A rental firm hires out coin-operated claw crane machines to arcades, fairs and parties. The player steers a claw over soft toys, drops it, and takes any prize from the front. Crews roll each machine through site doors, load it into vans weekly and leave it among unsupervised players who lean, pull and reach in. Prizes must be visible from the front and both sides, and out of an arm's reach through the outlet. Cash and works must stay locked, and one person must be able to service it on site.

The firm fits its own coin acceptors and padlock. Use is indoors. IEC 60335-2-82 applies.

The maker is an amusement-machine builder with machining, fabrication, finishing and electronics assembly, and the usual suppliers of mouldings, castings, profiles, glass, plating and springs.

| Need | Target or limit |
|---|---|
| Volume | 400 a year |
| Doorway, passed upright | 900 mm wide, 2,100 mm high |
| Depth | 950 mm at most |
| Mass without prizes | 150 kg at most |
| Prize | 0.5 kg, up to 140 mm across |
| Claw's field; drop | at least 420 x 320 mm; 500 mm |
| Speed across; on the lift | at least 150; 200 mm/s |
| Duty | a game every 30 s, all day |
| Prize stock | 150 N |
| Push down on the controls | 250 N |
| Pull on the padlocked door | 300 N |
| Tilt without falling, doors open | 10 degrees |
| Supply | 230 V, 150 W, C13 lead |
| Coin acceptors | two; face 60 x 124 mm, body 40 x 96 x 112 mm deep, bolts at 44 x 112 mm |
| Padlock shackle | 8 mm |

The designer's answer:

Three things load this machine: the game, the public and the van. The game is light. A claw of about 0.7 kg with a 0.5 kg prize weighs 12 N. The public and the van are what size the cabinet.

**A cabinet that is mostly window**

With three sides clear, the upper half has to stand on its corners. I compare a board cabinet with a welded steel frame. Board of 18 mm weighs about 13 kg/m² and leaves weak corners round the windows. Steel sheet of 1 mm weighs 7.9 kg/m² and only closes the gaps in a frame. I take steel: mostly 30 mm square tube with 1.2 mm walls, sawn, jig-welded and powder coated. At 400 a year, laser cutting and folding suit the panels, and need no press tools.

The side panes are 4 mm tempered glass behind screwed beads, which unscrew from inside. The glass door is mitred from one aluminium profile with a groove for its pane.

The lower front has to glow, carry the controls and take knocks. A folded steel front would hide the lamps, and an injection mould for a piece 682 by 793 mm is too much tool for 400 a year. I vacuum form it in tinted PETG, 3 mm after forming, with 3 degrees of draft. A steel door behind it carries the locks and loads.

Four 70 kg castors bolt to flat bars of 80 x 8 mm. If the machine rocks onto two opposite corners, a castor takes about 70 kg with the prizes in, or 690 N, which is its full rating. A kerb's jolt would pass it, so the castors must be stronger. At the back a castor stands 90 mm in from the frame, so the moment is at most 62 N m. Across two bolt holes the bar's section modulus is 64 x 8²/6 = 683 mm³, which gives 91 MPa and leaves room for kerbs.

**Moving the claw**

A rigid sliding mast would stop the claw from swinging. But a single stage with 500 mm of stroke needs that much height above the raised claw, where I have 340 mm under the roof. The cabinet would grow to about 2,200 mm and miss the doorway. So the claw hangs on a 2 mm cord.

Left-right and front-back on the joystick map directly onto a bridge and a carriage. Both run on 12 mm round stainless rails. The carriage, claw and prize come to about 3.6 kg, or 18 N a rail. Over 628 mm that bends a cross rail by 18 x 628³/(48 x 193,000 x 1,018) = 0.5 mm. A fixed rail also carries the bridge, up to about 46 N in all, and over 611 mm it bends by about 1 mm.

For the drive I weigh toothed belts against rubber-tyred wheels. The gear motor gives 0.63 N m. Through a positive drive of 14 mm radius it would push with 45 N against anything jammed. A tyre slips at about 12 N, needs no tensioning and protects the gearbox. The bridge has a driven wheel on each side, joined by a cross shaft to keep it from skewing. To stop from 200 mm/s in 6 mm takes 3.3 m/s². For about 6 kg of bridge and carriage that is 20 N, a little over the 18 N that the two tyres are rated for, but under the 24 N at which they slip. It is tight, so rubber buffers stand behind the switches. At its right end the carriage has only a buffer, and its tyre slips there. The switch rollers ride up a cone and along a flat, so overrun can't crush them.

In the van the wheels must not jump off. An M5 screw passes 1.5 mm under each fixed rail, while the wheel rims overlap the rails by 4 mm. The carriage cover's rim does the same under the cross rails, with 1 mm of gap.

The winch drum winds the cord at 15 mm radius, so the motor gives 0.63/0.015 = 42 N against 12 N. There is no separate brake, and a shorted motor only slows the load. The worm must hold 12 x 0.015 = 0.18 N m by itself, which its maker has to confirm, or a brake must be added. Eight turns store 754 mm of cord, and more than a turn stays on at the full 600 mm drop. The cord runs round a pulley on a sprung lever: when the claw lands, the lever moves and stops the winch. The rising cap lifts a second lever at the top.

**Closing on a toy, and letting go**

A solenoid closes the three prongs with one moving plunger. Its 25 mm stroke brings the tips from 86 mm radius to about 9 mm. It pulls with 8 N at the start and 40 N just before it seats, so each tip gets at most about 40 x 25/77/3 = 4 N. The prongs therefore have to close under a toy, not just pinch it. Full current is 48 V x 1.2 A = 58 W, for 0.4 s only. Half current then holds at 14 W, which the 25% duty coil bears continuously. But it leaves a quarter of the pull, 10 N when seated, against about 5 N of spring: (10 - 5) x 25/77/3 = 0.5 N a tip, and less round a large toy. The coil, spring or hold current must change before release.

Steel touching steel would stick from remanence. A brass shim of 1 mm on the pole and a 4 mm brass flange under the plunger keep it off the steel at both ends.

**Prizes out, hands and thieves not in**

A prize falls past a light sensor onto a 20 degree ramp, which leads back into a bin behind the flap's sweep. When someone raises the flap, it meets a baffle and closes the chute above their arm. The 206 mm flap leaves 13 mm at one side and 6 mm at the other, which is to be tested with a thin arm, also past a half-raised flap.

The acceptors bolt to a steel plate, with their nuts on the inside of the locked door. Coins slide into a cash box that locks into a housing welded to the base. The firm's padlock goes through a staple on the jamb that stands out through the door.

**Wiring, building and service**

An enclosed 48 V, 200 W supply feeds one board, with converters for 24, 12 and 5 V. Looms are plugged at the prize floor, bridge, carriage and door. Two hanging loops and a coiled lead follow the motion. Earth wires run from studs on the frame to the tray, supply, door and back panel, which earths the service panel.

The frame is welded and coated first. Castors, feet, electrics and glass follow, then the gantry, built on a bench and lowered in before the roof goes on. The claw, doors, roof, back and marquee come last. The doors and a rear hatch reach the cash, the electrics and the claw. For work on the gantry, the roof lifts off after four screws and a plug. Plain screws there would open the works to any screwdriver, and so would they in the marquee, behind which only a screwed plate covers the gantry. Both sets are therefore the pin-drive kind that holds the back.

**Against the brief**

- Volume, 400 a year: met; apart from jigs and bending forms, only the formed shells and the extruded profiles need tools of their own.
- Doorway: met, at about 800 mm wide and 2,042 mm high.
- Depth: met, about 850 mm with the castors trailing backward.
- Mass: estimated at 110 kg, and my sum of the pieces runs nearer 125 kg. To be weighed.
- Prize size: a 140 mm prize fits the 160 x 200 mm outlet. But hanging centred at home, it clears the front edge of the chute's mouth by only 3 mm, so the drop is to be tested, and home must move back if it catches.
- Prize of 0.5 kg: the winch lifts it. The grip isn't shown until the hold is stronger, and is then to be tested with real toys.
- Field and drop: the travel meets them, at 484 x 368 mm and 600 mm, but the chute takes the front left corner, which the firm has yet to agree to. Show toys that reach 68 mm forward of their rod's middle would leave only about 308 mm of the depth free, short of the 320 mm. Heads that lean back toward the mirror would tip the toys off the rod. So head and body are at most 84 mm across and centred on the rod, where they balance, and they reach 42 mm. That frees about 334 mm. The switch takes about 5 of it, as it stops the claw before its front buffer, and the rest is for toys that hang askew. Toys that replace these must keep to the 42 mm.
- Speed: met, 200 mm/s across and 250 mm/s on the lift, with motors that could turn faster.
- Duty: the coil averages 9 W in a game and bears 14 W; motor, tyre and cord life are to be tested.
- Stock of 150 N: the 1 mm floor is held at three edges and by the chute. Its sag is to be tested.
- Push of 250 N: at the deck's front edge, the 3 mm console shelf sees 250 x 137/(246 x 3²/6) = 93 MPa at its root, and about 105 MPa across the display's cut-out, under the 140 MPa to count on in DC01. Its welds and the door sheet are to be tested.
- Pull of 300 N: the staple's foot sees 300 x 45/(34 x 4²/6) = 149 MPa, but the jamb's 1.2 mm wall is the weak place. If the staple were welded straight to it, half of the 300 x 48 = 14,400 N mm would go to each side, and even over twice the weld's 34 mm that is 7,200/(68 x 1.2²/6) = 441 MPa, past the steel's 235. So the staple stands on a 3 mm plate, 70 mm high, which is welded along both edges of the jamb and leaves 4 mm of the door's 7 mm gap. Over the weld's 34 mm alone, the plate sees 7,200/(34 x 3²/6) = 141 MPa. To be tested.
- Tilt: by my sum of the pieces, the centre of mass lies about 950 mm up and, with both doors open, about 256 mm behind the frame's front. Castors turned in touch the floor 86 mm back, so on them it stands to atan(170/950) = 10 degrees, but barely. That is too little among people who lean and pull, so on site it stands on four screw-down feet at the frame's corners, outside the castors. Their M12 studs run in 12 mm plates welded under the frame. The front pair stands 41 mm back, which gives atan(215/950) = 12.7 degrees. The feet lengthen each set-up, and must be screwed up again before the machine rolls. To be tested, on the castors and on the feet.
- Supply: 230 V through a C14 inlet. One winch or two travel motors, lamps and a held coil draw about 100 W on the rails, perhaps 130 W at the plug. To be measured.
- Acceptors and padlock: met; the plate is cut for the bodies and bolts, and the staple's eye is 9 mm.
- IEC 60335-2-82: to be tested. The claw's 48 V is over the 42 V limit for safety extra-low voltage in part 1, and its steel isn't earthed, so its insulation must be worked out first or the voltage lowered.

Some weak spots stay open. The open claw clears the sill and display rods by under 1 mm at the buffers, and a swinging one will touch, so the controller must let it settle before each drop. In about the last 35 mm toward the back it can brush the display toys, so the rear switch cam must move forward. If the mains fails, the claw opens and drops its prize; whether that game is refunded is still to be asked of the firm.

design.py (build123d, millimetres) builds the pieces and their assembly, and ends with product, the parts list, where each made piece names the folder of its shop programs. Its other words: bodies: what moves as one, the first standing still; joins: how the copies of a body hold; joints: a tree, each at 0 in the pose drawn; stops: copies that meet at the end of a range; loops: pins that close a linkage; couples: gears, screws, belts and cables; followers: pushed along until they touch; springs: their two ends; cables: drawn only; order: each copy with the way it comes from, and how far; show: about six seconds of the product at work; carries: the load of its use; yearly: how many are made in a year; spec: the ratings, loads, sizes and flows of such a product; drives: what moves each axis; tools: tool points with their payload. Part 1 of 5:

FILE: design.py
"""Claw crane: a steel and glass cabinet, an X-Y gantry, a cord hoist and a three-prong solenoid claw."""
import functools
import math

from build123d import *


UP, DOWN, LEFT, RIGHT, FRONT, BACK = (0, 0, 1), (0, 0, -1), (-1, 0, 0), (1, 0, 0), (0, -1, 0), (0, 1, 0)
SIDES = (-1, 1)
LOW = (Align.CENTER, Align.CENTER, Align.MIN)
HIGH = (Align.CENTER, Align.CENTER, Align.MAX)
CLEAR = {2: 2.4, 2.9: 3.2, 3: 3.4, 3.5: 3.9, 4: 4.5, 5: 5.5, 6: 6.6, 8: 9}  # clearance holes
PILOT = {2.9: 2.2, 3.5: 2.7}  # for tapping screws
CLINCH = {3: (4.2, 6.3, 1.5), 4: (5.4, 7.9, 2), 5: (6.4, 8.7, 2)}  # self-clinching nuts: hole, body, height
WELD_GAP = 0.1


def at(origin, z=UP, x=None):
    """A place, by its origin and the ways that its Z and X point."""
    return Plane(origin, x_dir=x, z_dir=z).location


def facing(y=0.0, x=0.0, z=0.0):
    """The place of what is drawn as the player sees it: X across, Y up, Z toward the player."""
    return at((x, y, z), FRONT, RIGHT)


def grid(w, h, x=0.0, y=0.0):
    return [(x + i * w / 2, y + j * h / 2) for i in SIDES for j in SIDES]


def drill(d, places, reach):
    """Holes along Z of each place, reach to either side of it. Threads are drawn at their major diameter."""
    with Locations(*places) as spots:
        tools = [spot * Solid.make_cylinder(d / 2, 2 * reach, Plane.XY.offset(-reach)) for spot in spots.locations]
    add(tools, mode=Mode.SUBTRACT)


def oblong(x, y, w, h, r=0):
    return [(x - w / 2, y - h / 2, r), (x + w / 2, y - h / 2, r), (x + w / 2, y + h / 2, r), (x - w / 2, y + h / 2, r)]


def rounded(corners, inset=0.0, z=0.0):
    """The face inside corners (x, y, radius), drawn in by inset."""
    runs = []
    for before, (x, y, *radius), after in zip(corners[-1:] + corners[:-1], corners, corners[1:] + corners[:1]):
        here = Vector(x, y, z)
        a, b = (here - Vector(*before[:2], z)).normalized(), (Vector(*after[:2], z) - here).normalized()
        turn = math.atan2(a.cross(b).Z, a.dot(b))
        here += Vector(0, 0, 1).cross(a + b) * (inset / (1 + a.dot(b)))
        r = radius[0] - inset * math.copysign(1, turn) if radius and radius[0] else 0
        reach = r * math.tan(abs(turn) / 2)
        runs.append([here - a * reach, here + (b - a).normalized() * r * (1 / math.cos(turn / 2) - 1), here + b * reach] if r > 0 else [here])
    edges = []
    for run, following in zip(runs, runs[1:] + runs[:1]):
        edges += [Edge.make_three_point_arc(*run)] if len(run) > 1 else []
        edges += [Edge.make_line(run[-1], following[0])] if (run[-1] - following[0]).length > 1e-6 else []
    return Face(Wire(edges))


def flange(a, b, t, leg, angle=90, r=None):
    """A bend and its straight leg on the edge a to b of a sheet that lies from z = 0 to t, to the left of that edge; a negative angle folds down."""
    a, b, r, way, turn = Vector(*a), Vector(*b), r or t, math.copysign(1, angle), math.radians(abs(angle))
    out, up = (b - a).normalized().cross(Vector(UP)), Vector(0, 0, way)
    centre = a + Vector(0, 0, t / 2) + up * (r + t / 2)
    on = lambda radius, share, run=0: centre + (out * math.sin(turn * share) - up * math.cos(turn * share)) * radius + (out * math.cos(turn) + up * math.sin(turn)) * run
    tip = [on(r, 1), on(r, 1, leg), on(r + t, 1, leg), on(r + t, 1), on(r, 0), on(r + t, 0)]
    edges = [Edge.make_three_point_arc(*(on(radius, share) for share in (0, 0.5, 1))) for radius in (r, r + t)]
    return Solid.extrude(Face(Wire(edges + [Edge.make_line(tip[i], tip[i + 1]) for i in (0, 1, 2, 4)])), b - a)


def tray(w, h, t, depths):
    """A sheet w by h over its flanges; depths, front, right, back and left, over all: up if positive, 0 for none."""
    x0, x1, y0, y1 = (way * (size / 2 - 2 * t * bool(depths[k])) for way, size, k in ((-1, w, 3), (1, w, 1), (-1, h, 0), (1, h, 2)))
    corners = [Vector(x0, y0), Vector(x1, y0), Vector(x1, y1), Vector(x0, y1)]
    with BuildPart() as sheet:
        with BuildSketch():
            Polygon(*corners, align=None)
        extrude(amount=t)
        for k, depth in enumerate(depths):
            if depth:
                a, b = corners[k], corners[(k + 1) % 4]
                relief_at = [(b - a).normalized() * t / 2 * bool(depths[(k + turn) % 4]) for turn in SIDES]
                add(flange(a + relief_at[0], b - relief_at[1], t, abs(depth) - 2 * t, math.copysign(90, depth)))
    return sheet.part


def turned(profile):
    """A round piece about Z from its half section, (radius, z)."""
    with BuildPart() as piece:
        with BuildSketch(Plane.XZ):
            Polygon(*profile, align=None)
        revolve(axis=Axis.Z)
    return piece.part


# ---------------------------------------------------------------- catalogue units
WORM_GEAR_MOTOR_BOX_L = 58  # gearbox length
WORM_GEAR_MOTOR_BOX_W = 40  # gearbox width
WORM_GEAR_MOTOR_BOX_H = 33  # gearbox height
WORM_GEAR_MOTOR_END = 18  # from the shaft to the gearbox's far end
WORM_GEAR_MOTOR_MOTOR = 31.5  # motor diameter
WORM_GEAR_MOTOR_MOTOR_L = 52  # motor length
WORM_GEAR_MOTOR_SHAFT = 8  # output shaft's diameter
WORM_GEAR_MOTOR_OUT = 15  # shaft beyond the mounting face
WORM_GEAR_MOTOR_FLAT = 7  # shaft across its flat
WORM_GEAR_MOTOR_FLAT_L = 12  # length of the flat
WORM_GEAR_MOTOR_BACK = 15  # shaft beyond the other side (0 = one shaft end)
WORM_GEAR_MOTOR_BOSS = 13  # diameter of the bush round the shaft
WORM_GEAR_MOTOR_BOSS_H = 1  # height of that bush
WORM_GEAR_MOTOR_HX = 48  # fixing holes, along the gearbox
WORM_GEAR_MOTOR_HY = 30  # fixing holes, across
WORM_GEAR_MOTOR_SCREW = 4  # fixing thread, metric coarse
WORM_GEAR_MOTOR_DEEP = 6  # depth of the thread


def make_worm_gear_motor_gearbox():
    mid = WORM_GEAR_MOTOR_END - WORM_GEAR_MOTOR_BOX_L / 2
    with BuildPart() as gearbox:
        with Locations((mid, 0, -WORM_GEAR_MOTOR_BOX_H / 2)):
            Box(WORM_GEAR_MOTOR_BOX_L, WORM_GEAR_MOTOR_BOX_W, WORM_GEAR_MOTOR_BOX_H)
        fillet(gearbox.edges().filter_by(Axis.Z), 3)
        with BuildSketch(Plane.XY.offset(-2)):
            with Locations((mid, 0)):
                RectangleRounded(WORM_GEAR_MOTOR_BOX_L, WORM_GEAR_MOTOR_BOX_W, 3)
                RectangleRounded(WORM_GEAR_MOTOR_BOX_L - 0.8, WORM_GEAR_MOTOR_BOX_W - 0.8, 2.6, mode=Mode.SUBTRACT)
        extrude(amount=-0.4, mode=Mode.SUBTRACT)  # the joint under the cover plate
        with Locations((0, 0, WORM_GEAR_MOTOR_BOSS_H / 2)):
            Cylinder(WORM_GEAR_MOTOR_BOSS / 2, WORM_GEAR_MOTOR_BOSS_H)
        with Locations((0, 0, -WORM_GEAR_MOTOR_BOX_H / 2)):
            Cylinder(WORM_GEAR_MOTOR_SHAFT / 2 + 0.05, 2 * WORM_GEAR_MOTOR_BOX_H, mode=Mode.SUBTRACT)
        with Locations(*[(mid + x * WORM_GEAR_MOTOR_HX / 2, y * WORM_GEAR_MOTOR_HY / 2, -WORM_GEAR_MOTOR_DEEP / 2) for x in (-1, 1) for y in (-1, 1)]):
            Cylinder(WORM_GEAR_MOTOR_SCREW / 2, WORM_GEAR_MOTOR_DEEP, mode=Mode.SUBTRACT)
    return gearbox.part


def make_worm_gear_motor_motor():
    back = WORM_GEAR_MOTOR_END - WORM_GEAR_MOTOR_BOX_L - WORM_GEAR_MOTOR_MOTOR_L
    with BuildPart() as motor:
        with Locations(Location((back + WORM_GEAR_MOTOR_MOTOR_L / 2, 0, -WORM_GEAR_MOTOR_BOX_H / 2), (0, 90, 0))):
            Cylinder(WORM_GEAR_MOTOR_MOTOR / 2, WORM_GEAR_MOTOR_MOTOR_L)
        fillet(motor.faces().sort_by(Axis.X)[0].edges(), 1.5)
        with Locations(Location((back - 1.2, 0, -WORM_GEAR_MOTOR_BOX_H / 2), (0, 90, 0))):
            Cylinder(WORM_GEAR_MOTOR_MOTOR * 0.2, 2.4)  # the rear bearing
    return motor.part


def make_worm_gear_motor_tags():
    back = WORM_GEAR_MOTOR_END - WORM_GEAR_MOTOR_BOX_L - WORM_GEAR_MOTOR_MOTOR_L
    with BuildPart() as tags:
        with Locations((back - 4, WORM_GEAR_MOTOR_MOTOR * 0.33, -WORM_GEAR_MOTOR_BOX_H / 2), (back - 4, -WORM_GEAR_MOTOR_MOTOR * 0.33, -WORM_GEAR_MOTOR_BOX_H / 2)):
            Box(8, 0.5, 2.8)
            Cylinder(0.6, 3, rotation=(90, 0, 0), mode=Mode.SUBTRACT)
    return tags.part


def make_worm_gear_motor_shaft(back=0):
    with BuildPart() as shaft:
        with Locations((0, 0, (WORM_GEAR_MOTOR_OUT - WORM_GEAR_MOTOR_BOX_H - back) / 2)):
            Cylinder(WORM_GEAR_MOTOR_SHAFT / 2, WORM_GEAR_MOTOR_OUT + WORM_GEAR_MOTOR_BOX_H + back)
        chamfer(shaft.edges().filter_by(GeomType.CIRCLE), 0.4)
        with Locations((WORM_GEAR_MOTOR_FLAT, 0, WORM_GEAR_MOTOR_OUT - WORM_GEAR_MOTOR_FLAT_L / 2)):
            Box(WORM_GEAR_MOTOR_SHAFT, WORM_GEAR_MOTOR_SHAFT, WORM_GEAR_MOTOR_FLAT_L, mode=Mode.SUBTRACT)
        if back:
            with Locations((WORM_GEAR_MOTOR_FLAT, 0, WORM_GEAR_MOTOR_FLAT_L / 2 - WORM_GEAR_MOTOR_BOX_H - back)):
                Box(WORM_GEAR_MOTOR_SHAFT, WORM_GEAR_MOTOR_SHAFT, WORM_GEAR_MOTOR_FLAT_L, mode=Mode.SUBTRACT)
    return shaft.part


SUB_MICROSWITCH_LEVER_HX = -8.6  # lever's hinge along x
SUB_MICROSWITCH_LEVER_HY = 7.6  # lever's hinge above the mounting holes
SUB_MICROSWITCH_LEVER_REACH = 16  # lever's length from its hinge
SUB_MICROSWITCH_LEVER_LIFT = 12.5  # lever's slope at rest
SUB_MICROSWITCH_LEVER_WIDE = 3.6  # lever width
SUB_MICROSWITCH_LEVER_ROLLER = 4.8  # roller diameter
SUB_MICROSWITCH_LEVER_RISE = 3.4  # roller's axis above the lever
SUB_MICROSWITCH_LEVER_L = 19.8  # case length
SUB_MICROSWITCH_LEVER_H = 10.2  # case height
SUB_MICROSWITCH_LEVER_T = 6.4  # case thickness
SUB_MICROSWITCH_LEVER_BELOW = 2.9  # mounting holes above the case's foot
SUB_MICROSWITCH_LEVER_PITCH = 9.5  # between the mounting holes
SUB_MICROSWITCH_LEVER_HOLE = 2.35  # mounting hole
SUB_MICROSWITCH_LEVER_PX = -2.5  # plunger from the middle, along x
SUB_MICROSWITCH_LEVER_PD = 2  # plunger diameter
SUB_MICROSWITCH_LEVER_TX = [-8, 0.8, 8]  # terminals along x
SUB_MICROSWITCH_LEVER_TERM_W = 3.2  # terminal width
SUB_MICROSWITCH_LEVER_TERM_L = 6.4  # terminal length
SUB_MICROSWITCH_LEVER_TERM_T = 0.5  # terminal thickness
SUB_MICROSWITCH_LEVER_EYE = 1.6  # hole in the terminal, 0 for none


def make_sub_microswitch_lever_case():
    top = SUB_MICROSWITCH_LEVER_H - SUB_MICROSWITCH_LEVER_BELOW
    with BuildPart() as case:
        with Locations((0, top - SUB_MICROSWITCH_LEVER_H / 2, SUB_MICROSWITCH_LEVER_T / 2)):
            Box(SUB_MICROSWITCH_LEVER_L, SUB_MICROSWITCH_LEVER_H, SUB_MICROSWITCH_LEVER_T)
        chamfer(case.edges().filter_by(Axis.Z), 0.4)
        with Locations((-SUB_MICROSWITCH_LEVER_PITCH / 2, 0, SUB_MICROSWITCH_LEVER_T / 2), (SUB_MICROSWITCH_LEVER_PITCH / 2, 0, SUB_MICROSWITCH_LEVER_T / 2)):
            Cylinder(SUB_MICROSWITCH_LEVER_HOLE / 2, SUB_MICROSWITCH_LEVER_T, mode=Mode.SUBTRACT)
        with Locations((SUB_MICROSWITCH_LEVER_PX, top - 1.4, SUB_MICROSWITCH_LEVER_T / 2)):
            Box(SUB_MICROSWITCH_LEVER_PD + 0.9, 2.8, SUB_MICROSWITCH_LEVER_PD + 0.1, mode=Mode.SUBTRACT)  # the plunger's guide
        with Locations((SUB_MICROSWITCH_LEVER_HX, SUB_MICROSWITCH_LEVER_HY, SUB_MICROSWITCH_LEVER_T / 2)):
            Cylinder(0.65, SUB_MICROSWITCH_LEVER_WIDE + 0.2, mode=Mode.SUBTRACT)  # groove for the lever's hinge
        with BuildSketch(Plane.XY.offset(SUB_MICROSWITCH_LEVER_T - 1.2)):
            with Locations((0, top - SUB_MICROSWITCH_LEVER_H / 2)):
                Rectangle(SUB_MICROSWITCH_LEVER_L, SUB_MICROSWITCH_LEVER_H)
                Rectangle(SUB_MICROSWITCH_LEVER_L - 0.4, SUB_MICROSWITCH_LEVER_H - 0.4, mode=Mode.SUBTRACT)
        extrude(amount=0.15, mode=Mode.SUBTRACT)  # joint of case and cover
    return case.part


def make_sub_microswitch_lever_lever(roller=False):
    under = (SUB_MICROSWITCH_LEVER_PX - SUB_MICROSWITCH_LEVER_HX) * math.tan(math.radians(SUB_MICROSWITCH_LEVER_LIFT)) + SUB_MICROSWITCH_LEVER_HY  # the lever's height over the plunger
    foot = SUB_MICROSWITCH_LEVER_H - SUB_MICROSWITCH_LEVER_BELOW - 1
    with BuildPart() as lever:
        with Locations(Location((SUB_MICROSWITCH_LEVER_HX, SUB_MICROSWITCH_LEVER_HY, SUB_MICROSWITCH_LEVER_T / 2), (0, 0, SUB_MICROSWITCH_LEVER_LIFT))):
            Cylinder(0.6, SUB_MICROSWITCH_LEVER_WIDE)  # rolled end, the hinge
            with Locations((SUB_MICROSWITCH_LEVER_REACH / 2, 0, 0)):
                Box(SUB_MICROSWITCH_LEVER_REACH, 0.3, SUB_MICROSWITCH_LEVER_WIDE)
            if roller:
                with Locations((SUB_MICROSWITCH_LEVER_REACH, SUB_MICROSWITCH_LEVER_RISE / 2 + 0.3, SUB_MICROSWITCH_LEVER_WIDE / 2 - 0.15), (SUB_MICROSWITCH_LEVER_REACH, SUB_MICROSWITCH_LEVER_RISE / 2 + 0.3, 0.15 - SUB_MICROSWITCH_LEVER_WIDE / 2)):
                    Box(2, SUB_MICROSWITCH_LEVER_RISE + 0.9, 0.3)  # ears
                with Locations((SUB_MICROSWITCH_LEVER_REACH, SUB_MICROSWITCH_LEVER_RISE, 0)):
                    Cylinder(SUB_MICROSWITCH_LEVER_ROLLER / 2, SUB_MICROSWITCH_LEVER_WIDE - 0.6)
                    Cylinder(0.6, SUB_MICROSWITCH_LEVER_WIDE + 0.4)
        with Locations(Location((SUB_MICROSWITCH_LEVER_PX, (under - 0.1 + foot) / 2, SUB_MICROSWITCH_LEVER_T / 2), (90, 0, 0))):
            Cylinder(SUB_MICROSWITCH_LEVER_PD / 2, under - 0.1 - foot)  # the plunger, which follows the lever
    return lever.part


def make_sub_microswitch_lever_terminals():
    with BuildPart() as tabs:
        with Locations(*[(x, -SUB_MICROSWITCH_LEVER_BELOW - SUB_MICROSWITCH_LEVER_TERM_L / 2, SUB_MICROSWITCH_LEVER_T / 2) for x in SUB_MICROSWITCH_LEVER_TX]):
            Box(SUB_MICROSWITCH_LEVER_TERM_T, SUB_MICROSWITCH_LEVER_TERM_L, SUB_MICROSWITCH_LEVER_TERM_W)
        if SUB_MICROSWITCH_LEVER_EYE:
            with Locations(*[Location((x, -SUB_MICROSWITCH_LEVER_BELOW - SUB_MICROSWITCH_LEVER_TERM_L + 2.2, SUB_MICROSWITCH_LEVER_T / 2), (0, 90, 0)) for x in SUB_MICROSWITCH_LEVER_TX]):
                Cylinder(SUB_MICROSWITCH_LEVER_EYE / 2, 2, mode=Mode.SUBTRACT)
    return tabs.part


CAM_LOCK_D = 19  # barrel's thread
CAM_LOCK_FLAT = 16  # barrel across its two flats
CAM_LOCK_L = 25  # barrel length under the head
CAM_LOCK_HEAD = 23  # head diameter
CAM_LOCK_HEADH = 2.5  # head height
CAM_LOCK_PLUG = 13  # plug diameter
CAM_LOCK_AF = 22  # nut across flats
CAM_LOCK_NUT = 3  # nut thickness
CAM_LOCK_DOOR = 2  # door thickness that the nut is drawn for
CAM_LOCK_CAM = 40  # cam length from the plug's axis
CAM_LOCK_CAMW = 16  # cam width
CAM_LOCK_CAMT = 2  # cam thickness
CAM_LOCK_OFFSET = 0  # cam's tip stands back from its root by; turned over, it stands forward
CAM_LOCK_SCREW = 8  # cam screw's head, across flats
CAM_LOCK_KEYW = 7.5  # key blade width
CAM_LOCK_KEYL = 16  # key blade length in the plug


def make_cam_lock_barrel():
    with BuildPart() as barrel:
        Cylinder(CAM_LOCK_D / 2, CAM_LOCK_L, align=(Align.CENTER, Align.CENTER, Align.MAX))
        Box(CAM_LOCK_D, CAM_LOCK_FLAT, 2 * CAM_LOCK_L, mode=Mode.INTERSECT)
        Cylinder(CAM_LOCK_HEAD / 2, CAM_LOCK_HEADH, align=(Align.CENTER, Align.CENTER, Align.MIN))
        chamfer(barrel.edges().group_by(Axis.Z)[-1], 0.4 * CAM_LOCK_HEADH)
        Cylinder(CAM_LOCK_PLUG / 2 + 0.05, 3 * CAM_LOCK_L, mode=Mode.SUBTRACT)
    return barrel.part


def make_cam_lock_plug():
    root = -CAM_LOCK_L - 0.2  # the cam's near side
    with BuildPart() as plug:
        with Locations((0, 0, CAM_LOCK_HEADH)):
            Cylinder(CAM_LOCK_PLUG / 2, CAM_LOCK_HEADH + CAM_LOCK_L + 0.2, align=(Align.CENTER, Align.CENTER, Align.MAX))
            Box(2.3, CAM_LOCK_KEYW + 0.3, 2 * CAM_LOCK_KEYL + 1, mode=Mode.SUBTRACT)  # keyway
        with BuildSketch(Plane.XY.offset(root - CAM_LOCK_CAMT)):
            Circle(CAM_LOCK_CAMW / 2)
            Rectangle(CAM_LOCK_CAMW / 2 + 4, CAM_LOCK_CAMW, align=(Align.MIN, Align.CENTER))
        extrude(amount=CAM_LOCK_CAMT)
        with Locations((CAM_LOCK_CAMW / 2 + 2, 0, root)):  # the step of an offset cam
            Box(CAM_LOCK_CAMT, CAM_LOCK_CAMW, CAM_LOCK_OFFSET + CAM_LOCK_CAMT, align=(Align.MIN, Align.CENTER, Align.MAX))
        with Locations((CAM_LOCK_CAMW / 2 + 2, 0, root - CAM_LOCK_OFFSET)):
            Box(CAM_LOCK_CAM - CAM_LOCK_CAMW / 2 - 2, CAM_LOCK_CAMW, CAM_LOCK_CAMT, align=(Align.MIN, Align.CENTER, Align.MAX))
        fillet(plug.edges().filter_by(Axis.Z).group_by(Axis.X)[-1], 3)
        with BuildSketch(Plane.XY.offset(root - 5.5)):
            RegularPolygon(CAM_LOCK_SCREW / 2, 6, major_radius=False)
        extrude(amount=5.5 - CAM_LOCK_CAMT)  # the cam's screw
    return plug.part


def make_cam_lock_nut():
    with BuildPart() as nut:
        with BuildSketch(Plane.XY.offset(-CAM_LOCK_DOOR - CAM_LOCK_NUT)):
            RegularPolygon(CAM_LOCK_AF / 2, 6, major_radius=False)
            Circle(CAM_LOCK_D / 2 + 0.05, mode=Mode.SUBTRACT)
        extrude(amount=CAM_LOCK_NUT)
    return nut.part


SWIVEL_CASTOR_PLATE_D = 100  # wheel diameter
SWIVEL_CASTOR_PLATE_W = 32  # tread width
SWIVEL_CASTOR_PLATE_H = 128  # total height, floor to plate top
SWIVEL_CASTOR_PLATE_PL = 100  # plate length
SWIVEL_CASTOR_PLATE_PW = 85  # plate width
SWIVEL_CASTOR_PLATE_PT = 3  # plate thickness
SWIVEL_CASTOR_PLATE_HX = 80  # bolt holes apart, along the plate's length
SWIVEL_CASTOR_PLATE_HY = 60  # bolt holes apart, along its width
SWIVEL_CASTOR_PLATE_HOLE = 9  # bolt hole
SWIVEL_CASTOR_PLATE_OFF = 38  # axle behind the swivel axis
SWIVEL_CASTOR_PLATE_HUB = 44  # hub length, between the fork's legs
SWIVEL_CASTOR_PLATE_AXLE = 10  # axle bolt
SWIVEL_CASTOR_PLATE_T = 2.5  # fork sheet thickness
SWIVEL_CASTOR_PLATE_RACE = 64  # diameter of the swivel bearing
SWIVEL_CASTOR_PLATE_RH = 10  # height of the swivel bearing


def make_swivel_castor_plate_plate():
    with BuildPart() as plate:
        with Locations((0, 0, -SWIVEL_CASTOR_PLATE_PT / 2)):
            Box(SWIVEL_CASTOR_PLATE_PL, SWIVEL_CASTOR_PLATE_PW, SWIVEL_CASTOR_PLATE_PT)
        fillet(plate.edges().filter_by(Axis.Z), 2.5 * SWIVEL_CASTOR_PLATE_PT)
        with GridLocations(SWIVEL_CASTOR_PLATE_HX, SWIVEL_CASTOR_PLATE_HY, 2, 2):
            Hole(SWIVEL_CASTOR_PLATE_HOLE / 2)
        with Locations((0, 0, -SWIVEL_CASTOR_PLATE_PT)):  # upper ball race
            Cone(0.36 * SWIVEL_CASTOR_PLATE_RACE, 0.46 * SWIVEL_CASTOR_PLATE_RACE, 0.45 * SWIVEL_CASTOR_PLATE_RH, rotation=(180, 0, 0), align=(Align.CENTER, Align.CENTER, Align.MIN))
        floor = SWIVEL_CASTOR_PLATE_PT + SWIVEL_CASTOR_PLATE_RH + SWIVEL_CASTOR_PLATE_T
        with Locations((0, 0, -floor / 2 - 0.2)):  # king pin, riveted under the fork
            Cylinder(SWIVEL_CASTOR_PLATE_AXLE / 2 + 1, floor + 0.4 - SWIVEL_CASTOR_PLATE_PT)
        with Locations((0, 0, -floor - 0.2)):
            Cone(0.8 * SWIVEL_CASTOR_PLATE_AXLE + 1, 0.6 * SWIVEL_CASTOR_PLATE_AXLE, 0.3 * SWIVEL_CASTOR_PLATE_AXLE, rotation=(180, 0, 0), align=(Align.CENTER, Align.CENTER, Align.MIN))
        Cylinder(0.8 * SWIVEL_CASTOR_PLATE_AXLE, SWIVEL_CASTOR_PLATE_PT, mode=Mode.SUBTRACT)  # the pin's head lies sunk in the plate
    return plate.part


def make_swivel_castor_plate_fork():
    top, axle = -SWIVEL_CASTOR_PLATE_PT - SWIVEL_CASTOR_PLATE_RH, SWIVEL_CASTOR_PLATE_D / 2 - SWIVEL_CASTOR_PLATE_H
    with BuildPart() as fork:
        with BuildSketch(Plane.YZ):  # bent sheet: a crown and two legs
            with Locations((0, top - SWIVEL_CASTOR_PLATE_H)):
                RectangleRounded(SWIVEL_CASTOR_PLATE_HUB + 2 * SWIVEL_CASTOR_PLATE_T, 2 * SWIVEL_CASTOR_PLATE_H, 2.5 * SWIVEL_CASTOR_PLATE_T)
                RectangleRounded(SWIVEL_CASTOR_PLATE_HUB, 2 * SWIVEL_CASTOR_PLATE_H - 2 * SWIVEL_CASTOR_PLATE_T, 1.5 * SWIVEL_CASTOR_PLATE_T, mode=Mode.SUBTRACT)
        extrude(amount=2 * SWIVEL_CASTOR_PLATE_D, both=True)
        with BuildSketch(Plane.XZ):  # outline from the side
            with Locations((-SWIVEL_CASTOR_PLATE_OFF, axle)):
                Circle(1.3 * SWIVEL_CASTOR_PLATE_AXLE)
            with Locations((0, top - SWIVEL_CASTOR_PLATE_RH / 2)):
                Rectangle(SWIVEL_CASTOR_PLATE_RACE, SWIVEL_CASTOR_PLATE_RH)
            make_hull()
        extrude(amount=SWIVEL_CASTOR_PLATE_D, both=True, mode=Mode.INTERSECT)
        with Locations((0, 0, top)):  # lower ball race
            Cone(SWIVEL_CASTOR_PLATE_RACE / 2, 0.46 * SWIVEL_CASTOR_PLATE_RACE, 0.5 * SWIVEL_CASTOR_PLATE_RH, align=(Align.CENTER, Align.CENTER, Align.MIN))
        with Locations((0, 0, top)):
            Cylinder(SWIVEL_CASTOR_PLATE_AXLE / 2 + 1.1, 3 * SWIVEL_CASTOR_PLATE_RH, mode=Mode.SUBTRACT)
        with Locations(Location((-SWIVEL_CASTOR_PLATE_OFF, 0, axle), (90, 0, 0))):
            Cylinder(SWIVEL_CASTOR_PLATE_AXLE / 2, SWIVEL_CASTOR_PLATE_HUB + 2 * SWIVEL_CASTOR_PLATE_T + 1.6 * SWIVEL_CASTOR_PLATE_AXLE)
        for side in (-1, 1):  # bolt head and nut
            with BuildSketch(Plane((-SWIVEL_CASTOR_PLATE_OFF, side * (SWIVEL_CASTOR_PLATE_HUB / 2 + SWIVEL_CASTOR_PLATE_T), axle), (1, 0, 0), (0, side, 0))):
                RegularPolygon(0.8 * SWIVEL_CASTOR_PLATE_AXLE, 6, major_radius=False)
            extrude(amount=0.65 * SWIVEL_CASTOR_PLATE_AXLE)
        with Locations((-SWIVEL_CASTOR_PLATE_OFF, SWIVEL_CASTOR_PLATE_HUB / 2 + SWIVEL_CASTOR_PLATE_T, axle)):  # the side brake's treadle, part of the fork
            Box(60, 2, 12, align=(Align.CENTER, Align.MIN, Align.CENTER))
            with Locations((-23, 0, 5), (23, 0, 5)):
                Box(14, 10, 2, align=(Align.CENTER, Align.MIN, Align.CENTER))
    return fork.part


def make_swivel_castor_plate_wheel():
    with BuildPart() as wheel:
        with Locations(Location((-SWIVEL_CASTOR_PLATE_OFF, 0, SWIVEL_CASTOR_PLATE_D / 2 - SWIVEL_CASTOR_PLATE_H), (90, 0, 0))):
            Cylinder(SWIVEL_CASTOR_PLATE_D / 2, SWIVEL_CASTOR_PLATE_W)
        fillet(wheel.edges().filter_by(GeomType.CIRCLE), 0.16 * SWIVEL_CASTOR_PLATE_W)
        for side in (-1, 1):
            with Locations(Location((-SWIVEL_CASTOR_PLATE_OFF, side * SWIVEL_CASTOR_PLATE_W / 2, SWIVEL_CASTOR_PLATE_D / 2 - SWIVEL_CASTOR_PLATE_H), (90, 0, 0))):
                Cylinder(0.38 * SWIVEL_CASTOR_PLATE_D, 0.06 * SWIVEL_CASTOR_PLATE_W, mode=Mode.SUBTRACT)  # the rim lies in from the tread
                Cylinder(0.33 * SWIVEL_CASTOR_PLATE_D, 0.6 * SWIVEL_CASTOR_PLATE_W, mode=Mode.SUBTRACT)
        with Locations(Location((-SWIVEL_CASTOR_PLATE_OFF, 0, SWIVEL_CASTOR_PLATE_D / 2 - SWIVEL_CASTOR_PLATE_H), (90, 0, 0))):
            Cylinder(0.9 * SWIVEL_CASTOR_PLATE_AXLE + 2, SWIVEL_CASTOR_PLATE_HUB - 0.4)
            Cylinder(SWIVEL_CASTOR_PLATE_AXLE / 2 + 0.1, 2 * SWIVEL_CASTOR_PLATE_HUB, mode=Mode.SUBTRACT)
    return wheel.part


FLANGED_BUSH_BORE = 8  # shaft diameter
FLANGED_BUSH_OD = 10  # housing bore
FLANGED_BUSH_L = 5.5  # length in all, flange included
FLANGED_BUSH_FLANGE = 15  # flange diameter
FLANGED_BUSH_T = 1  # flange thickness
FLANGED_BUSH_CH = 0.8  # length of the lead-in outside


def make_flanged_bush_bush():
    with BuildPart() as bush:
        with Locations((0, 0, FLANGED_BUSH_T - FLANGED_BUSH_L)):
            Cylinder(FLANGED_BUSH_OD / 2, FLANGED_BUSH_L, align=(Align.CENTER, Align.CENTER, Align.MIN))
        chamfer(bush.edges().filter_by(GeomType.CIRCLE).sort_by(Axis.Z)[0], FLANGED_BUSH_CH, FLANGED_BUSH_CH * math.tan(math.radians(30)), reference=bush.faces().filter_by(GeomType.CYLINDER)[0])
        Cylinder(FLANGED_BUSH_FLANGE / 2, FLANGED_BUSH_T, align=(Align.CENTER, Align.CENTER, Align.MIN))
        Cylinder(FLANGED_BUSH_BORE / 2, 3 * FLANGED_BUSH_L, mode=Mode.SUBTRACT)
        rims = bush.edges().filter_by(GeomType.CIRCLE)
        chamfer(rims.group_by(Axis.Z)[-1].sort_by(SortBy.RADIUS)[0], 0.3 * FLANGED_BUSH_T)
        fillet(rims.group_by(Axis.Z)[-1].sort_by(SortBy.RADIUS)[-1], 0.2 * FLANGED_BUSH_T)
    return bush.part


POWER_SUPPLY_ENCLOSED_L = 215  # length
POWER_SUPPLY_ENCLOSED_W = 115  # width
POWER_SUPPLY_ENCLOSED_H = 30  # height
POWER_SUPPLY_ENCLOSED_HOLES = grid(150, 50)  # threaded holes in the base, x and y
POWER_SUPPLY_ENCLOSED_THREAD = 4  # their thread
POWER_SUPPLY_ENCLOSED_SCREW_IN = 4  # how deep a screw may enter the base
POWER_SUPPLY_ENCLOSED_ENDS = 9  # screw terminals
POWER_SUPPLY_ENCLOSED_PITCH = 9.5  # terminals, centre to centre
POWER_SUPPLY_ENCLOSED_STEP = 17  # length of the terminals' end
POWER_SUPPLY_ENCLOSED_VENTS = [23, 12]  # ventilation holes along and across
POWER_SUPPLY_ENCLOSED_VENT_X = -8.5  # middle of the ventilation holes
POWER_SUPPLY_ENCLOSED_FAN = []  # fan diameter; none if it cools by itself


def make_power_supply_enclosed_supply():
    edge = POWER_SUPPLY_ENCLOSED_L / 2 - POWER_SUPPLY_ENCLOSED_STEP  # the cover ends here, the terminals begin
    side = -POWER_SUPPLY_ENCLOSED_W / 2 + 3 + POWER_SUPPLY_ENCLOSED_ENDS * POWER_SUPPLY_ENCLOSED_PITCH / 2  # middle of the terminals
    low = Align.CENTER, Align.CENTER, Align.MIN
    with BuildPart() as supply:
        with Locations((-POWER_SUPPLY_ENCLOSED_STEP / 2, 0, 0)):
            Box(POWER_SUPPLY_ENCLOSED_L - POWER_SUPPLY_ENCLOSED_STEP, POWER_SUPPLY_ENCLOSED_W, POWER_SUPPLY_ENCLOSED_H, align=low)
        Box(POWER_SUPPLY_ENCLOSED_L, POWER_SUPPLY_ENCLOSED_W, 1.5, align=low)
        with Locations((edge + POWER_SUPPLY_ENCLOSED_STEP / 2 - 1, side, 0)):
            Box(POWER_SUPPLY_ENCLOSED_STEP - 2, POWER_SUPPLY_ENCLOSED_ENDS * POWER_SUPPLY_ENCLOSED_PITCH + 1.5, POWER_SUPPLY_ENCLOSED_H - 13, align=low)
        with Locations(*[(edge + POWER_SUPPLY_ENCLOSED_STEP / 2 - 1, side + (k - POWER_SUPPLY_ENCLOSED_ENDS / 2) * POWER_SUPPLY_ENCLOSED_PITCH, 0) for k in range(POWER_SUPPLY_ENCLOSED_ENDS + 1)]):
            Box(POWER_SUPPLY_ENCLOSED_STEP - 2, 1.5, POWER_SUPPLY_ENCLOSED_H - 5, align=low)
        with Locations(*[(edge + POWER_SUPPLY_ENCLOSED_STEP / 2, side + (k + 0.5 - POWER_SUPPLY_ENCLOSED_ENDS / 2) * POWER_SUPPLY_ENCLOSED_PITCH, POWER_SUPPLY_ENCLOSED_H - 13) for k in range(POWER_SUPPLY_ENCLOSED_ENDS)]):
            Cylinder(POWER_SUPPLY_ENCLOSED_PITCH * 0.35, 2.5, align=low)  # terminal screws
        with Locations(*[(edge + POWER_SUPPLY_ENCLOSED_STEP / 2, side + (k + 0.5 - POWER_SUPPLY_ENCLOSED_ENDS / 2) * POWER_SUPPLY_ENCLOSED_PITCH, POWER_SUPPLY_ENCLOSED_H - 10.5) for k in range(POWER_SUPPLY_ENCLOSED_ENDS)]):
            Box(POWER_SUPPLY_ENCLOSED_PITCH * 0.6, 1, 1.6, mode=Mode.SUBTRACT)
        with Locations(Location((edge, POWER_SUPPLY_ENCLOSED_W / 2 - 5, POWER_SUPPLY_ENCLOSED_H / 2), (0, 90, 0))):
            Cylinder(2.5, 4, align=low)  # trims the output voltage
        with Locations((POWER_SUPPLY_ENCLOSED_VENT_X, 0, POWER_SUPPLY_ENCLOSED_H)):
            with GridLocations(8, 8, *POWER_SUPPLY_ENCLOSED_VENTS):
                Cylinder(2.5, 2, mode=Mode.SUBTRACT)
        for fan in POWER_SUPPLY_ENCLOSED_FAN:
            with BuildSketch(Plane.XY.offset(POWER_SUPPLY_ENCLOSED_H)):
                with Locations((-POWER_SUPPLY_ENCLOSED_L / 2 + fan / 2 + 8, 0)):
                    for r in (1, 0.78, 0.56):
                        Circle(r * fan / 2)
                        Circle(r * fan / 2 - 4, mode=Mode.SUBTRACT)
                    Rectangle(fan, 3, mode=Mode.SUBTRACT)
                    Rectangle(3, fan, mode=Mode.SUBTRACT)
            extrude(amount=-1, mode=Mode.SUBTRACT)
        with Locations(*[(x, y, 0) for x, y in POWER_SUPPLY_ENCLOSED_HOLES]):
            Cylinder(POWER_SUPPLY_ENCLOSED_THREAD / 2, POWER_SUPPLY_ENCLOSED_SCREW_IN, align=low, mode=Mode.SUBTRACT)
    return supply.part


def make_power_supply_enclosed_terminal_cover():
    edge = POWER_SUPPLY_ENCLOSED_L / 2 - POWER_SUPPLY_ENCLOSED_STEP
    with BuildPart() as cover:
        with Locations((edge + 0.3, -POWER_SUPPLY_ENCLOSED_W / 2 + 3 + POWER_SUPPLY_ENCLOSED_ENDS * POWER_SUPPLY_ENCLOSED_PITCH / 2, POWER_SUPPLY_ENCLOSED_H - 0.5)):
            Box(POWER_SUPPLY_ENCLOSED_STEP - 0.3, POWER_SUPPLY_ENCLOSED_ENDS * POWER_SUPPLY_ENCLOSED_PITCH + 1.5, 1.2, align=(Align.MIN, Align.CENTER, Align.MAX))
        with Locations((POWER_SUPPLY_ENCLOSED_L / 2, -POWER_SUPPLY_ENCLOSED_W / 2 + 3 + POWER_SUPPLY_ENCLOSED_ENDS * POWER_SUPPLY_ENCLOSED_PITCH / 2, POWER_SUPPLY_ENCLOSED_H - 0.5)):
            Box(1.2, POWER_SUPPLY_ENCLOSED_ENDS * POWER_SUPPLY_ENCLOSED_PITCH + 1.5, 7, align=(Align.MAX, Align.CENTER, Align.MAX))
    return cover.part


IEC_INLET_SWITCH_W = 50  # overall width
IEC_INLET_SWITCH_H = 51.5  # overall height
IEC_INLET_SWITCH_CORE = 31  # width of the flange without its screw lugs
IEC_INLET_SWITCH_T = 3  # flange thickness
IEC_INLET_SWITCH_CUT_W = 27.5  # cut-out width
IEC_INLET_SWITCH_CUT_H = 47.5  # cut-out height
IEC_INLET_SWITCH_CUT_R = 2  # largest corner radius of the cut-out
IEC_INLET_SWITCH_SCREWS = [-20, 20]  # screws from the middle, along x; none if it snaps in
IEC_INLET_SWITCH_SCREW = 3.4  # screw hole, countersunk for M3
IEC_INLET_SWITCH_CLIPS = []  # sides with a snap, -1 and 1; none if it is screwed
IEC_INLET_SWITCH_PANEL = 5  # panel thickness (snap-in: exact, screwed: the most)
IEC_INLET_SWITCH_INLET_Y = -13.5  # middle of the inlet from the middle of the cut-out
IEC_INLET_SWITCH_FUSE_Y = [0.3]  # middle of the fuse drawer; none without a fuse
IEC_INLET_SWITCH_SWITCH_Y = 14  # middle of the switch
IEC_INLET_SWITCH_TILT = 9  # the rocker's tilt to either side
IEC_INLET_SWITCH_BEHIND = 24  # depth of the body behind the panel's outside
IEC_INLET_SWITCH_TAB = 4.8  # tab width, 0.8 thick
IEC_INLET_SWITCH_TAB_L = 8  # tab length


def make_iec_inlet_switch_inlet():
    floor = IEC_INLET_SWITCH_T - 16.5  # the pins stand on it
    with BuildPart() as inlet:
        with BuildSketch():
            RectangleRounded(IEC_INLET_SWITCH_CORE, IEC_INLET_SWITCH_H, 2)
            for x in IEC_INLET_SWITCH_SCREWS:
                with Locations((x, 0)):
                    Circle(IEC_INLET_SWITCH_W / 2 - abs(x))
            make_hull()
        extrude(amount=IEC_INLET_SWITCH_T)
        with BuildSketch():
            RectangleRounded(IEC_INLET_SWITCH_CUT_W - 0.4, IEC_INLET_SWITCH_CUT_H - 0.4, IEC_INLET_SWITCH_CUT_R + 0.3)
        extrude(amount=-IEC_INLET_SWITCH_BEHIND)
        with BuildSketch(Plane.XY.offset(IEC_INLET_SWITCH_T)):
            with Locations((0, IEC_INLET_SWITCH_INLET_Y)):
                Polygon((-12.3, -8.3), (12.3, -8.3), (12.3, 3.3), (7.3, 8.3), (-7.3, 8.3), (-12.3, 3.3), align=None)
        extrude(amount=-16.5, mode=Mode.SUBTRACT)
        with Locations((-7, IEC_INLET_SWITCH_INLET_Y - 2, floor - 0.5), (7, IEC_INLET_SWITCH_INLET_Y - 2, floor - 0.5), (0, IEC_INLET_SWITCH_INLET_Y + 2, floor - 0.5)):
            Box(2, 4, 15.5, align=(Align.CENTER, Align.CENTER, Align.MIN))
        with Locations((-7, IEC_INLET_SWITCH_INLET_Y - 2, -IEC_INLET_SWITCH_BEHIND), (7, IEC_INLET_SWITCH_INLET_Y - 2, -IEC_INLET_SWITCH_BEHIND), (0, IEC_INLET_SWITCH_INLET_Y + 2, -IEC_INLET_SWITCH_BEHIND), *[(x, IEC_INLET_SWITCH_SWITCH_Y + y, -IEC_INLET_SWITCH_BEHIND) for x in (-4, 4) for y in (-3.5, 3.5)]):
            Box(0.8, IEC_INLET_SWITCH_TAB, 2 * IEC_INLET_SWITCH_TAB_L)
        with Locations((0, IEC_INLET_SWITCH_SWITCH_Y, IEC_INLET_SWITCH_T)):
            Box(19.2, 13, 18, mode=Mode.SUBTRACT)  # the rocker's well
        for x in IEC_INLET_SWITCH_SCREWS:
            with Locations((x, 0, IEC_INLET_SWITCH_T)):
                CounterSinkHole(IEC_INLET_SWITCH_SCREW / 2, 3.36, counter_sink_angle=90)
        for side in IEC_INLET_SWITCH_CLIPS:  # snaps that spring out behind the panel
            with BuildSketch(Plane.XZ):
                Polygon((side * (IEC_INLET_SWITCH_CUT_W / 2 - 0.5), -IEC_INLET_SWITCH_PANEL - 0.1), (side * (IEC_INLET_SWITCH_CUT_W / 2 + 1), -IEC_INLET_SWITCH_PANEL - 0.1), (side * (IEC_INLET_SWITCH_CUT_W / 2 - 0.5), -IEC_INLET_SWITCH_PANEL - 7), align=None)
            extrude(amount=4, both=True)
        for y in IEC_INLET_SWITCH_FUSE_Y:
            with BuildSketch(Plane.XY.offset(IEC_INLET_SWITCH_T)):
                with Locations((0, y)):
                    Rectangle(24, 8)
                    Rectangle(23, 7, mode=Mode.SUBTRACT)
                with Locations((0, y - 3)):
                    Rectangle(7, 2)  # notch to pull the drawer out
            extrude(amount=-1.5, mode=Mode.SUBTRACT)
    return inlet.part


def make_iec_inlet_switch_rocker():
    with BuildPart() as rocker:
        with BuildSketch(Plane.XZ):
            Polygon((-8.8, 3.2), (0, 1.8), (8.8, 3.2), (8.2, -3), (-8.2, -3), align=None)
        extrude(amount=6.3, both=True)
    return rocker.part.moved(Location((0, IEC_INLET_SWITCH_SWITCH_Y, IEC_INLET_SWITCH_T - 1), (0, -IEC_INLET_SWITCH_TILT, 0)))


SPEAKER_FRAME_W = 78  # frame's width, both ways
SPEAKER_FRAME_DEEP = 34  # depth behind the flange
SPEAKER_FRAME_CUT = 73  # cut-out
SPEAKER_FRAME_PITCH = 63  # between the screw holes, both ways
SPEAKER_FRAME_HOLE = 4  # screw hole
SPEAKER_FRAME_TRAY = 20  # basket depth
SPEAKER_FRAME_MAG = 50  # magnet diameter
SPEAKER_FRAME_MAG_T = 8  # magnet thickness
SPEAKER_FRAME_MAG_ID = 22  # magnet's hole
SPEAKER_FRAME_PLATE = 3  # thickness of each steel plate at the magnet


def make_speaker_frame_frame():
    a, b = SPEAKER_FRAME_CUT / 2 - 1.5, min(SPEAKER_FRAME_MAG / 2 + 3, SPEAKER_FRAME_CUT / 2 - 2)
    with BuildPart() as frame:
        with BuildSketch(Plane.XZ):  # 0.8 mm sheet, pressed to a bowl
            with BuildLine():
                Polyline((0, -SPEAKER_FRAME_TRAY), (b, -SPEAKER_FRAME_TRAY), (a + 0.9, 0), (a + 0.9, 0.8), (a, 0.8), (b - 0.9, -SPEAKER_FRAME_TRAY + 0.8), (0, -SPEAKER_FRAME_TRAY + 0.8), close=True)
            make_face()
        revolve(axis=Axis.Z)
        with PolarLocations((a + b) / 2, 4):
            with Locations((0, 0, -SPEAKER_FRAME_TRAY * 0.48)):
                Box(12, SPEAKER_FRAME_CUT * 0.42, SPEAKER_FRAME_TRAY * 0.5, mode=Mode.SUBTRACT)  # windows behind the cone
        with BuildSketch():
            with BuildSketch(mode=Mode.PRIVATE) as rounds:
                Circle(SPEAKER_FRAME_W / 2)
                with GridLocations(SPEAKER_FRAME_PITCH, SPEAKER_FRAME_PITCH, 2, 2):
                    Circle(SPEAKER_FRAME_HOLE)
            make_hull(rounds.sketch.edges())
            Circle(a, mode=Mode.SUBTRACT)
            with GridLocations(SPEAKER_FRAME_PITCH, SPEAKER_FRAME_PITCH, 2, 2):
                Circle(SPEAKER_FRAME_HOLE / 2, mode=Mode.SUBTRACT)
        extrude(amount=0.8)
        with Locations((0, 0, -SPEAKER_FRAME_TRAY), (0, 0, -SPEAKER_FRAME_TRAY - SPEAKER_FRAME_PLATE - SPEAKER_FRAME_MAG_T)):
            Cylinder(SPEAKER_FRAME_MAG / 2 - 1, SPEAKER_FRAME_PLATE, align=(Align.CENTER, Align.CENTER, Align.MAX))
        with Locations((0, 0, -SPEAKER_FRAME_TRAY)):
            Cylinder(SPEAKER_FRAME_MAG_ID / 2 - 2, SPEAKER_FRAME_DEEP - SPEAKER_FRAME_TRAY, align=(Align.CENTER, Align.CENTER, Align.MAX))  # the pole
    return frame.part


def make_speaker_frame_magnet():
    with BuildPart() as magnet:
        with Locations((0, 0, -SPEAKER_FRAME_TRAY - SPEAKER_FRAME_PLATE)):
            Cylinder(SPEAKER_FRAME_MAG / 2, SPEAKER_FRAME_MAG_T, align=(Align.CENTER, Align.CENTER, Align.MAX))
            Cylinder(SPEAKER_FRAME_MAG_ID / 2, SPEAKER_FRAME_MAG_T, align=(Align.CENTER, Align.CENTER, Align.MAX), mode=Mode.SUBTRACT)
        chamfer(magnet.edges().filter_by(GeomType.CIRCLE), 0.5)
    return magnet.part


def make_speaker_frame_cone():
    a, c, low, roll = SPEAKER_FRAME_CUT / 2 - 1.5, SPEAKER_FRAME_MAG_ID / 2 - 1.4, -SPEAKER_FRAME_TRAY + 2.5, 0.08 * SPEAKER_FRAME_W
    with BuildPart() as cone:
        with BuildSketch(Plane.XZ):  # edge, half-round roll, cone and dust cap: one curve drawn twice, 0.4 mm apart
            with BuildLine():
                for z in (0.8, 1.2):
                    Line((a + 1.5, z), (a - 0.5, z))
                    ThreePointArc((a - 0.5, z), (a - 0.5 - roll / 2, z + 0.35 * roll), (a - 0.5 - roll, z))
                    Line((a - 0.5 - roll, z), (c, low + z))
                    ThreePointArc((c, low + z), (c / 2, low + z + 0.26 * c), (0, low + z + 0.35 * c))
                Line((a + 1.5, 0.8), (a + 1.5, 1.2))
                Line((0, low + 0.35 * c + 0.8), (0, low + 0.35 * c + 1.2))
            make_face()
        revolve(axis=Axis.Z)
        with BuildSketch(Plane.XY.offset(0.8)):  # the card ring that holds the edge down
            Circle(SPEAKER_FRAME_W / 2 - 0.5)
            Circle(a + 0.5, mode=Mode.SUBTRACT)
            with GridLocations(SPEAKER_FRAME_PITCH, SPEAKER_FRAME_PITCH, 2, 2):
                Circle(SPEAKER_FRAME_HOLE, mode=Mode.SUBTRACT)
        extrude(amount=1.2)
    return cone.part


def make_speaker_frame_terminals():
    inner = SPEAKER_FRAME_MAG / 2 - 0.9
    long = min(SPEAKER_FRAME_CUT / 2 - 0.8, SPEAKER_FRAME_MAG / 2 + 8) - inner  # so that the tags pass the cut-out
    with BuildPart() as terminals:
        with Locations((0, -inner, -SPEAKER_FRAME_TRAY)):
            Box(10, 2.8, 1, align=(Align.CENTER, Align.MAX, Align.MAX))  # fibre board under the bowl's floor
        with Locations((-3, -inner, -SPEAKER_FRAME_TRAY - 1), (3, -inner, -SPEAKER_FRAME_TRAY - 1)):
            Box(2.4, long, 0.5, align=(Align.CENTER, Align.MAX, Align.MAX))
    return terminals.part


LCD_MODULE_W = 80  # width of the board
LCD_MODULE_H = 36  # height of the board
LCD_MODULE_PCB = 1.6  # thickness of the board
LCD_MODULE_HX = 75  # screw holes, apart along x
LCD_MODULE_HY = 31  # screw holes, apart along y
LCD_MODULE_HOLE = 2.5  # screw hole
LCD_MODULE_BEZEL_W = 71.3  # metal frame, width
LCD_MODULE_BEZEL_H = 24.3  # metal frame, height
LCD_MODULE_FRONT = 7.6  # metal frame's face over the board
LCD_MODULE_VIEW_W = 64.5  # viewing area, width
LCD_MODULE_VIEW_H = 16  # viewing area, height
LCD_MODULE_COLS = 16  # characters in a line (1: one field of dots)
LCD_MODULE_LINES = 2  # lines (1: one field of dots)
LCD_MODULE_CELL_W = 2.95  # width of a character, or of the field of dots
LCD_MODULE_CELL_H = 5.55  # height of a character, or of the field of dots
LCD_MODULE_STEP_X = 3.55  # character to character
LCD_MODULE_STEP_Y = 5.95  # line to line
LCD_MODULE_PINS = 16  # holes in the pin row, 2.54 apart
LCD_MODULE_PIN_X = -32.0  # pin 1, from the middle
LCD_MODULE_PIN_Y = 15.5  # pin row, from the middle
LCD_MODULE_BACK = 3.6  # depth behind the board's front face


def make_lcd_module_board():
    with BuildPart() as board:
        with Locations((0, 0, -LCD_MODULE_PCB / 2)):
            Box(LCD_MODULE_W, LCD_MODULE_H, LCD_MODULE_PCB)
        with GridLocations(LCD_MODULE_HX, LCD_MODULE_HY, 2, 2):
            Hole(LCD_MODULE_HOLE / 2)
        with Locations(*[(LCD_MODULE_PIN_X + 2.54 * i, LCD_MODULE_PIN_Y, 0) for i in range(LCD_MODULE_PINS)]):
            Hole(0.5)
    return board.part

def make_lcd_module_bezel():
    with BuildPart() as bezel:
        with Locations((0, 0, LCD_MODULE_FRONT / 2)):
            Box(LCD_MODULE_BEZEL_W, LCD_MODULE_BEZEL_H, LCD_MODULE_FRONT)
        with Locations((0, 0, LCD_MODULE_FRONT / 2 - 0.25)):
            Box(LCD_MODULE_BEZEL_W - 1, LCD_MODULE_BEZEL_H - 1, LCD_MODULE_FRONT - 0.5, mode=Mode.SUBTRACT)
        with Locations((0, 0, LCD_MODULE_FRONT)):
            Box(LCD_MODULE_VIEW_W, LCD_MODULE_VIEW_H, 2, mode=Mode.SUBTRACT)
    return bezel.part


def make_lcd_module_screen():
    with BuildPart() as screen:
        with Locations((0, 0, LCD_MODULE_FRONT / 2 - 0.25)):
            Box(LCD_MODULE_BEZEL_W - 1, LCD_MODULE_BEZEL_H - 1, LCD_MODULE_FRONT - 0.5)  # the glass and the light guide behind it
        with Locations((0, 0, LCD_MODULE_FRONT - 0.5)):
            with GridLocations(LCD_MODULE_STEP_X, LCD_MODULE_STEP_Y, LCD_MODULE_COLS, LCD_MODULE_LINES):
                Box(LCD_MODULE_CELL_W, LCD_MODULE_CELL_H, 0.5)
    return screen.part


def make_lcd_module_chips():
    with BuildPart() as chips:
        with Locations((-LCD_MODULE_W / 5, -2, -(LCD_MODULE_PCB + LCD_MODULE_BACK) / 2), (LCD_MODULE_W / 5, -2, -(LCD_MODULE_PCB + LCD_MODULE_BACK) / 2)):
            Cylinder(8, LCD_MODULE_BACK - LCD_MODULE_PCB)  # bare chips under drops of epoxy
        fillet(chips.edges().group_by(Axis.Z)[0], 1.5)
    return chips.part


# ---------------------------------------------------------------- formed shells (X across, Y up, Z toward the player)
SHELL_WALL = 3  # after forming
MARQUEE_DRAFT, FRONT_DRAFT = 4, 3
TOOL_DROP = 12  # the walls run this far past the trim line
# Outlines are corners (x, y, radius), anticlockwise.
FRONT_HALF, FRONT_LOW, FRONT_HIGH = 341, 105, 898
SCOOP_FLOOR = 722
SCOOP = [(287, FRONT_HIGH, 20), (250, 792, 150), (135, SCOOP_FLOOR, 270)]
NOTCH = [(FRONT_HALF, 283, 20), (264, 288, 16), (264, 556, 20), (FRONT_HALF, 608, 24)]
FRONT_OUTLINE = [(-FRONT_HALF, FRONT_LOW, 24), (FRONT_HALF, FRONT_LOW, 24), *NOTCH, (FRONT_HALF, FRONT_HIGH, 20), *SCOOP,
                 *[(-x, y, r) for x, y, r in SCOOP[::-1]], (-FRONT_HALF, FRONT_HIGH, 20)]
FRONT_ROWS = [(80, 68, 36), (250, 94, 42), (440, 116, 50), (600, 124, 58), (720, 118, 52), (820, 86, 44), (920, 50, 32)]  # height, depth in the middle, at the sides
FIELD_ROWS = [(80, 44), (215, 52), (298, 73), (375, 106), (435, 137), (510, 192), (575, 245), (640, 278), (720, 295), (920, 300)]  # height, half width of the raised Y
FIELD_RISE, FIELD_BLEND = 17, 34
COLLAR_HALF, COLLAR_DROP, COLLAR_RISE, COLLAR_BLEND = 345, 300, 27, 40
FRONT_EDGE, FRONT_PITCH = 13, 12.5
OUTLET_X, OUTLET_Z, OUTLET_W, OUTLET_H = -215, 296, 160, 200
COIN_Z, COIN_DEPTH = 508, 142
COIN_OUTLINE = [(-86, 437, 4), (86, 437, 4), (128, 546, 4), (97, 596, 4), (0, 574, 300), (-97, 596, 4), (-128, 546, 4)]
COIN_PAD = [(-91, 432, 8), (91, 432, 8), (136, 547, 8), (100, 604, 8), (-100, 604, 8), (-136, 547, 8)]
COIN_WINDOW = (152, 121)
COIN_SCREWS = [(x * side, y) for x, y in ((78, 445), (103, 566)) for side in (-1, 1)]
CONSOLE_WINDOW = (264, 86)  # under the deck
ROUTER_R, UPRIGHT = 8, 90 + FRONT_DRAFT  # the shell is tipped so far to stand on its lower wall
SPEAKER_X, SPEAKER_Z, SPEAKER_DEPTH, SPEAKER_TILT, GRILLE_D = 165, 246, 70, (6, 10, 0), 114
SPEAKER_HOLE, SPEAKER_PITCH = 79, 63
LATCH_X, LATCH_Z, LOCK_HOLE = 308, 458, 19.2
STAPLE_X, STAPLE_Z, STAPLE_SLOT = 302, 345, (10, 42)
SHELL_SCREWS, SHELL_SCREW_Z = (180, 690, 850), 14  # heights on each side; from the rim
MARQUEE_SIDE_SCREWS, MARQUEE_LOW_SCREWS = (1800, 1895), (-250, 250)
MARQUEE_HALF, MARQUEE_LOW, MARQUEE_GAP, SOFT_WASHER = 396, 1753, 0.5, 1
MARQUEE_CROWN = [(MARQUEE_HALF, 1946, 20), (204, 1986, 40), (104, 2042, 330)]
MARQUEE_OUTLINE = [(-MARQUEE_HALF, MARQUEE_LOW, 20), (MARQUEE_HALF, MARQUEE_LOW, 20), *MARQUEE_CROWN, *[(-x, y, r) for x, y, r in MARQUEE_CROWN[::-1]]]
MARQUEE_DEPTH, MARQUEE_END, MARQUEE_EDGE = 88, 48, 11
SHOULDER_ROWS = [(0, 2110), (120, 2060), (200, 1996), (240, 1946), (280, 1902), (325, 1884), (420, 1880)]  # x, height of the crease under each shoulder
SHOULDER_SINK, SHOULDER_BLEND = 24, 36
PLAQUE = [(-200, 1806, 24), (-135, 1810, 90), (-35, 1848, 130), (150, 1788, 200), (256, 1806, 20), (222, 1858, 30), (214, 1922, 44), (95, 1926, 150), (40, 1938, 60), (-5, 1920, 50),
          (-58, 1934, 44), (-112, 1904, 40), (-182, 1930, 44), (-228, 1870, 44)]
PLAQUE_RISE = 11


def between(rows, at, column=1):
    """A smooth curve through a table's rows."""
    k = max(i for i in range(len(rows) - 1) if i == 0 or rows[i][0] <= at)
    rate = lambda i: (rows[min(i + 1, len(rows) - 1)][column] - rows[max(i - 1, 0)][column]) / (rows[min(i + 1, len(rows) - 1)][0] - rows[max(i - 1, 0)][0])
    step = rows[k + 1][0] - rows[k][0]
    t = (at - rows[k][0]) / step
    return ((1 + 2 * t) * rows[k][column] + t * step * rate(k)) * (1 - t) ** 2 + ((3 - 2 * t) * rows[k + 1][column] + (t - 1) * step * rate(k + 1)) * t * t


def blend(t):
    """From 0 to 1 as t goes from -0.5 to 0.5."""
    return (1 + math.sin(math.pi * max(-0.5, min(0.5, t)))) / 2


def front_depth(x, y):
    middle, side = between(FRONT_ROWS, y), between(FRONT_ROWS, y, 2)
    bow = 1 - (x / FRONT_HALF) ** 2
    lean = math.hypot(1, (between(FIELD_ROWS, y + 5) - between(FIELD_ROWS, y - 5)) / 10)
    field = blend((between(FIELD_ROWS, y) - abs(x)) / lean / FIELD_BLEND) * (1 - blend((y - 660) / 200))
    ring = (abs(x / COLLAR_HALF) ** 2.3 + abs((FRONT_HIGH - y) / COLLAR_DROP) ** 2.3) ** (1 / 2.3)
    collar = blend((1 - ring) * COLLAR_DROP / COLLAR_BLEND) * (0.3 + 0.7 * bow)
    return side + (middle - side) * bow + FIELD_RISE * field + COLLAR_RISE * collar
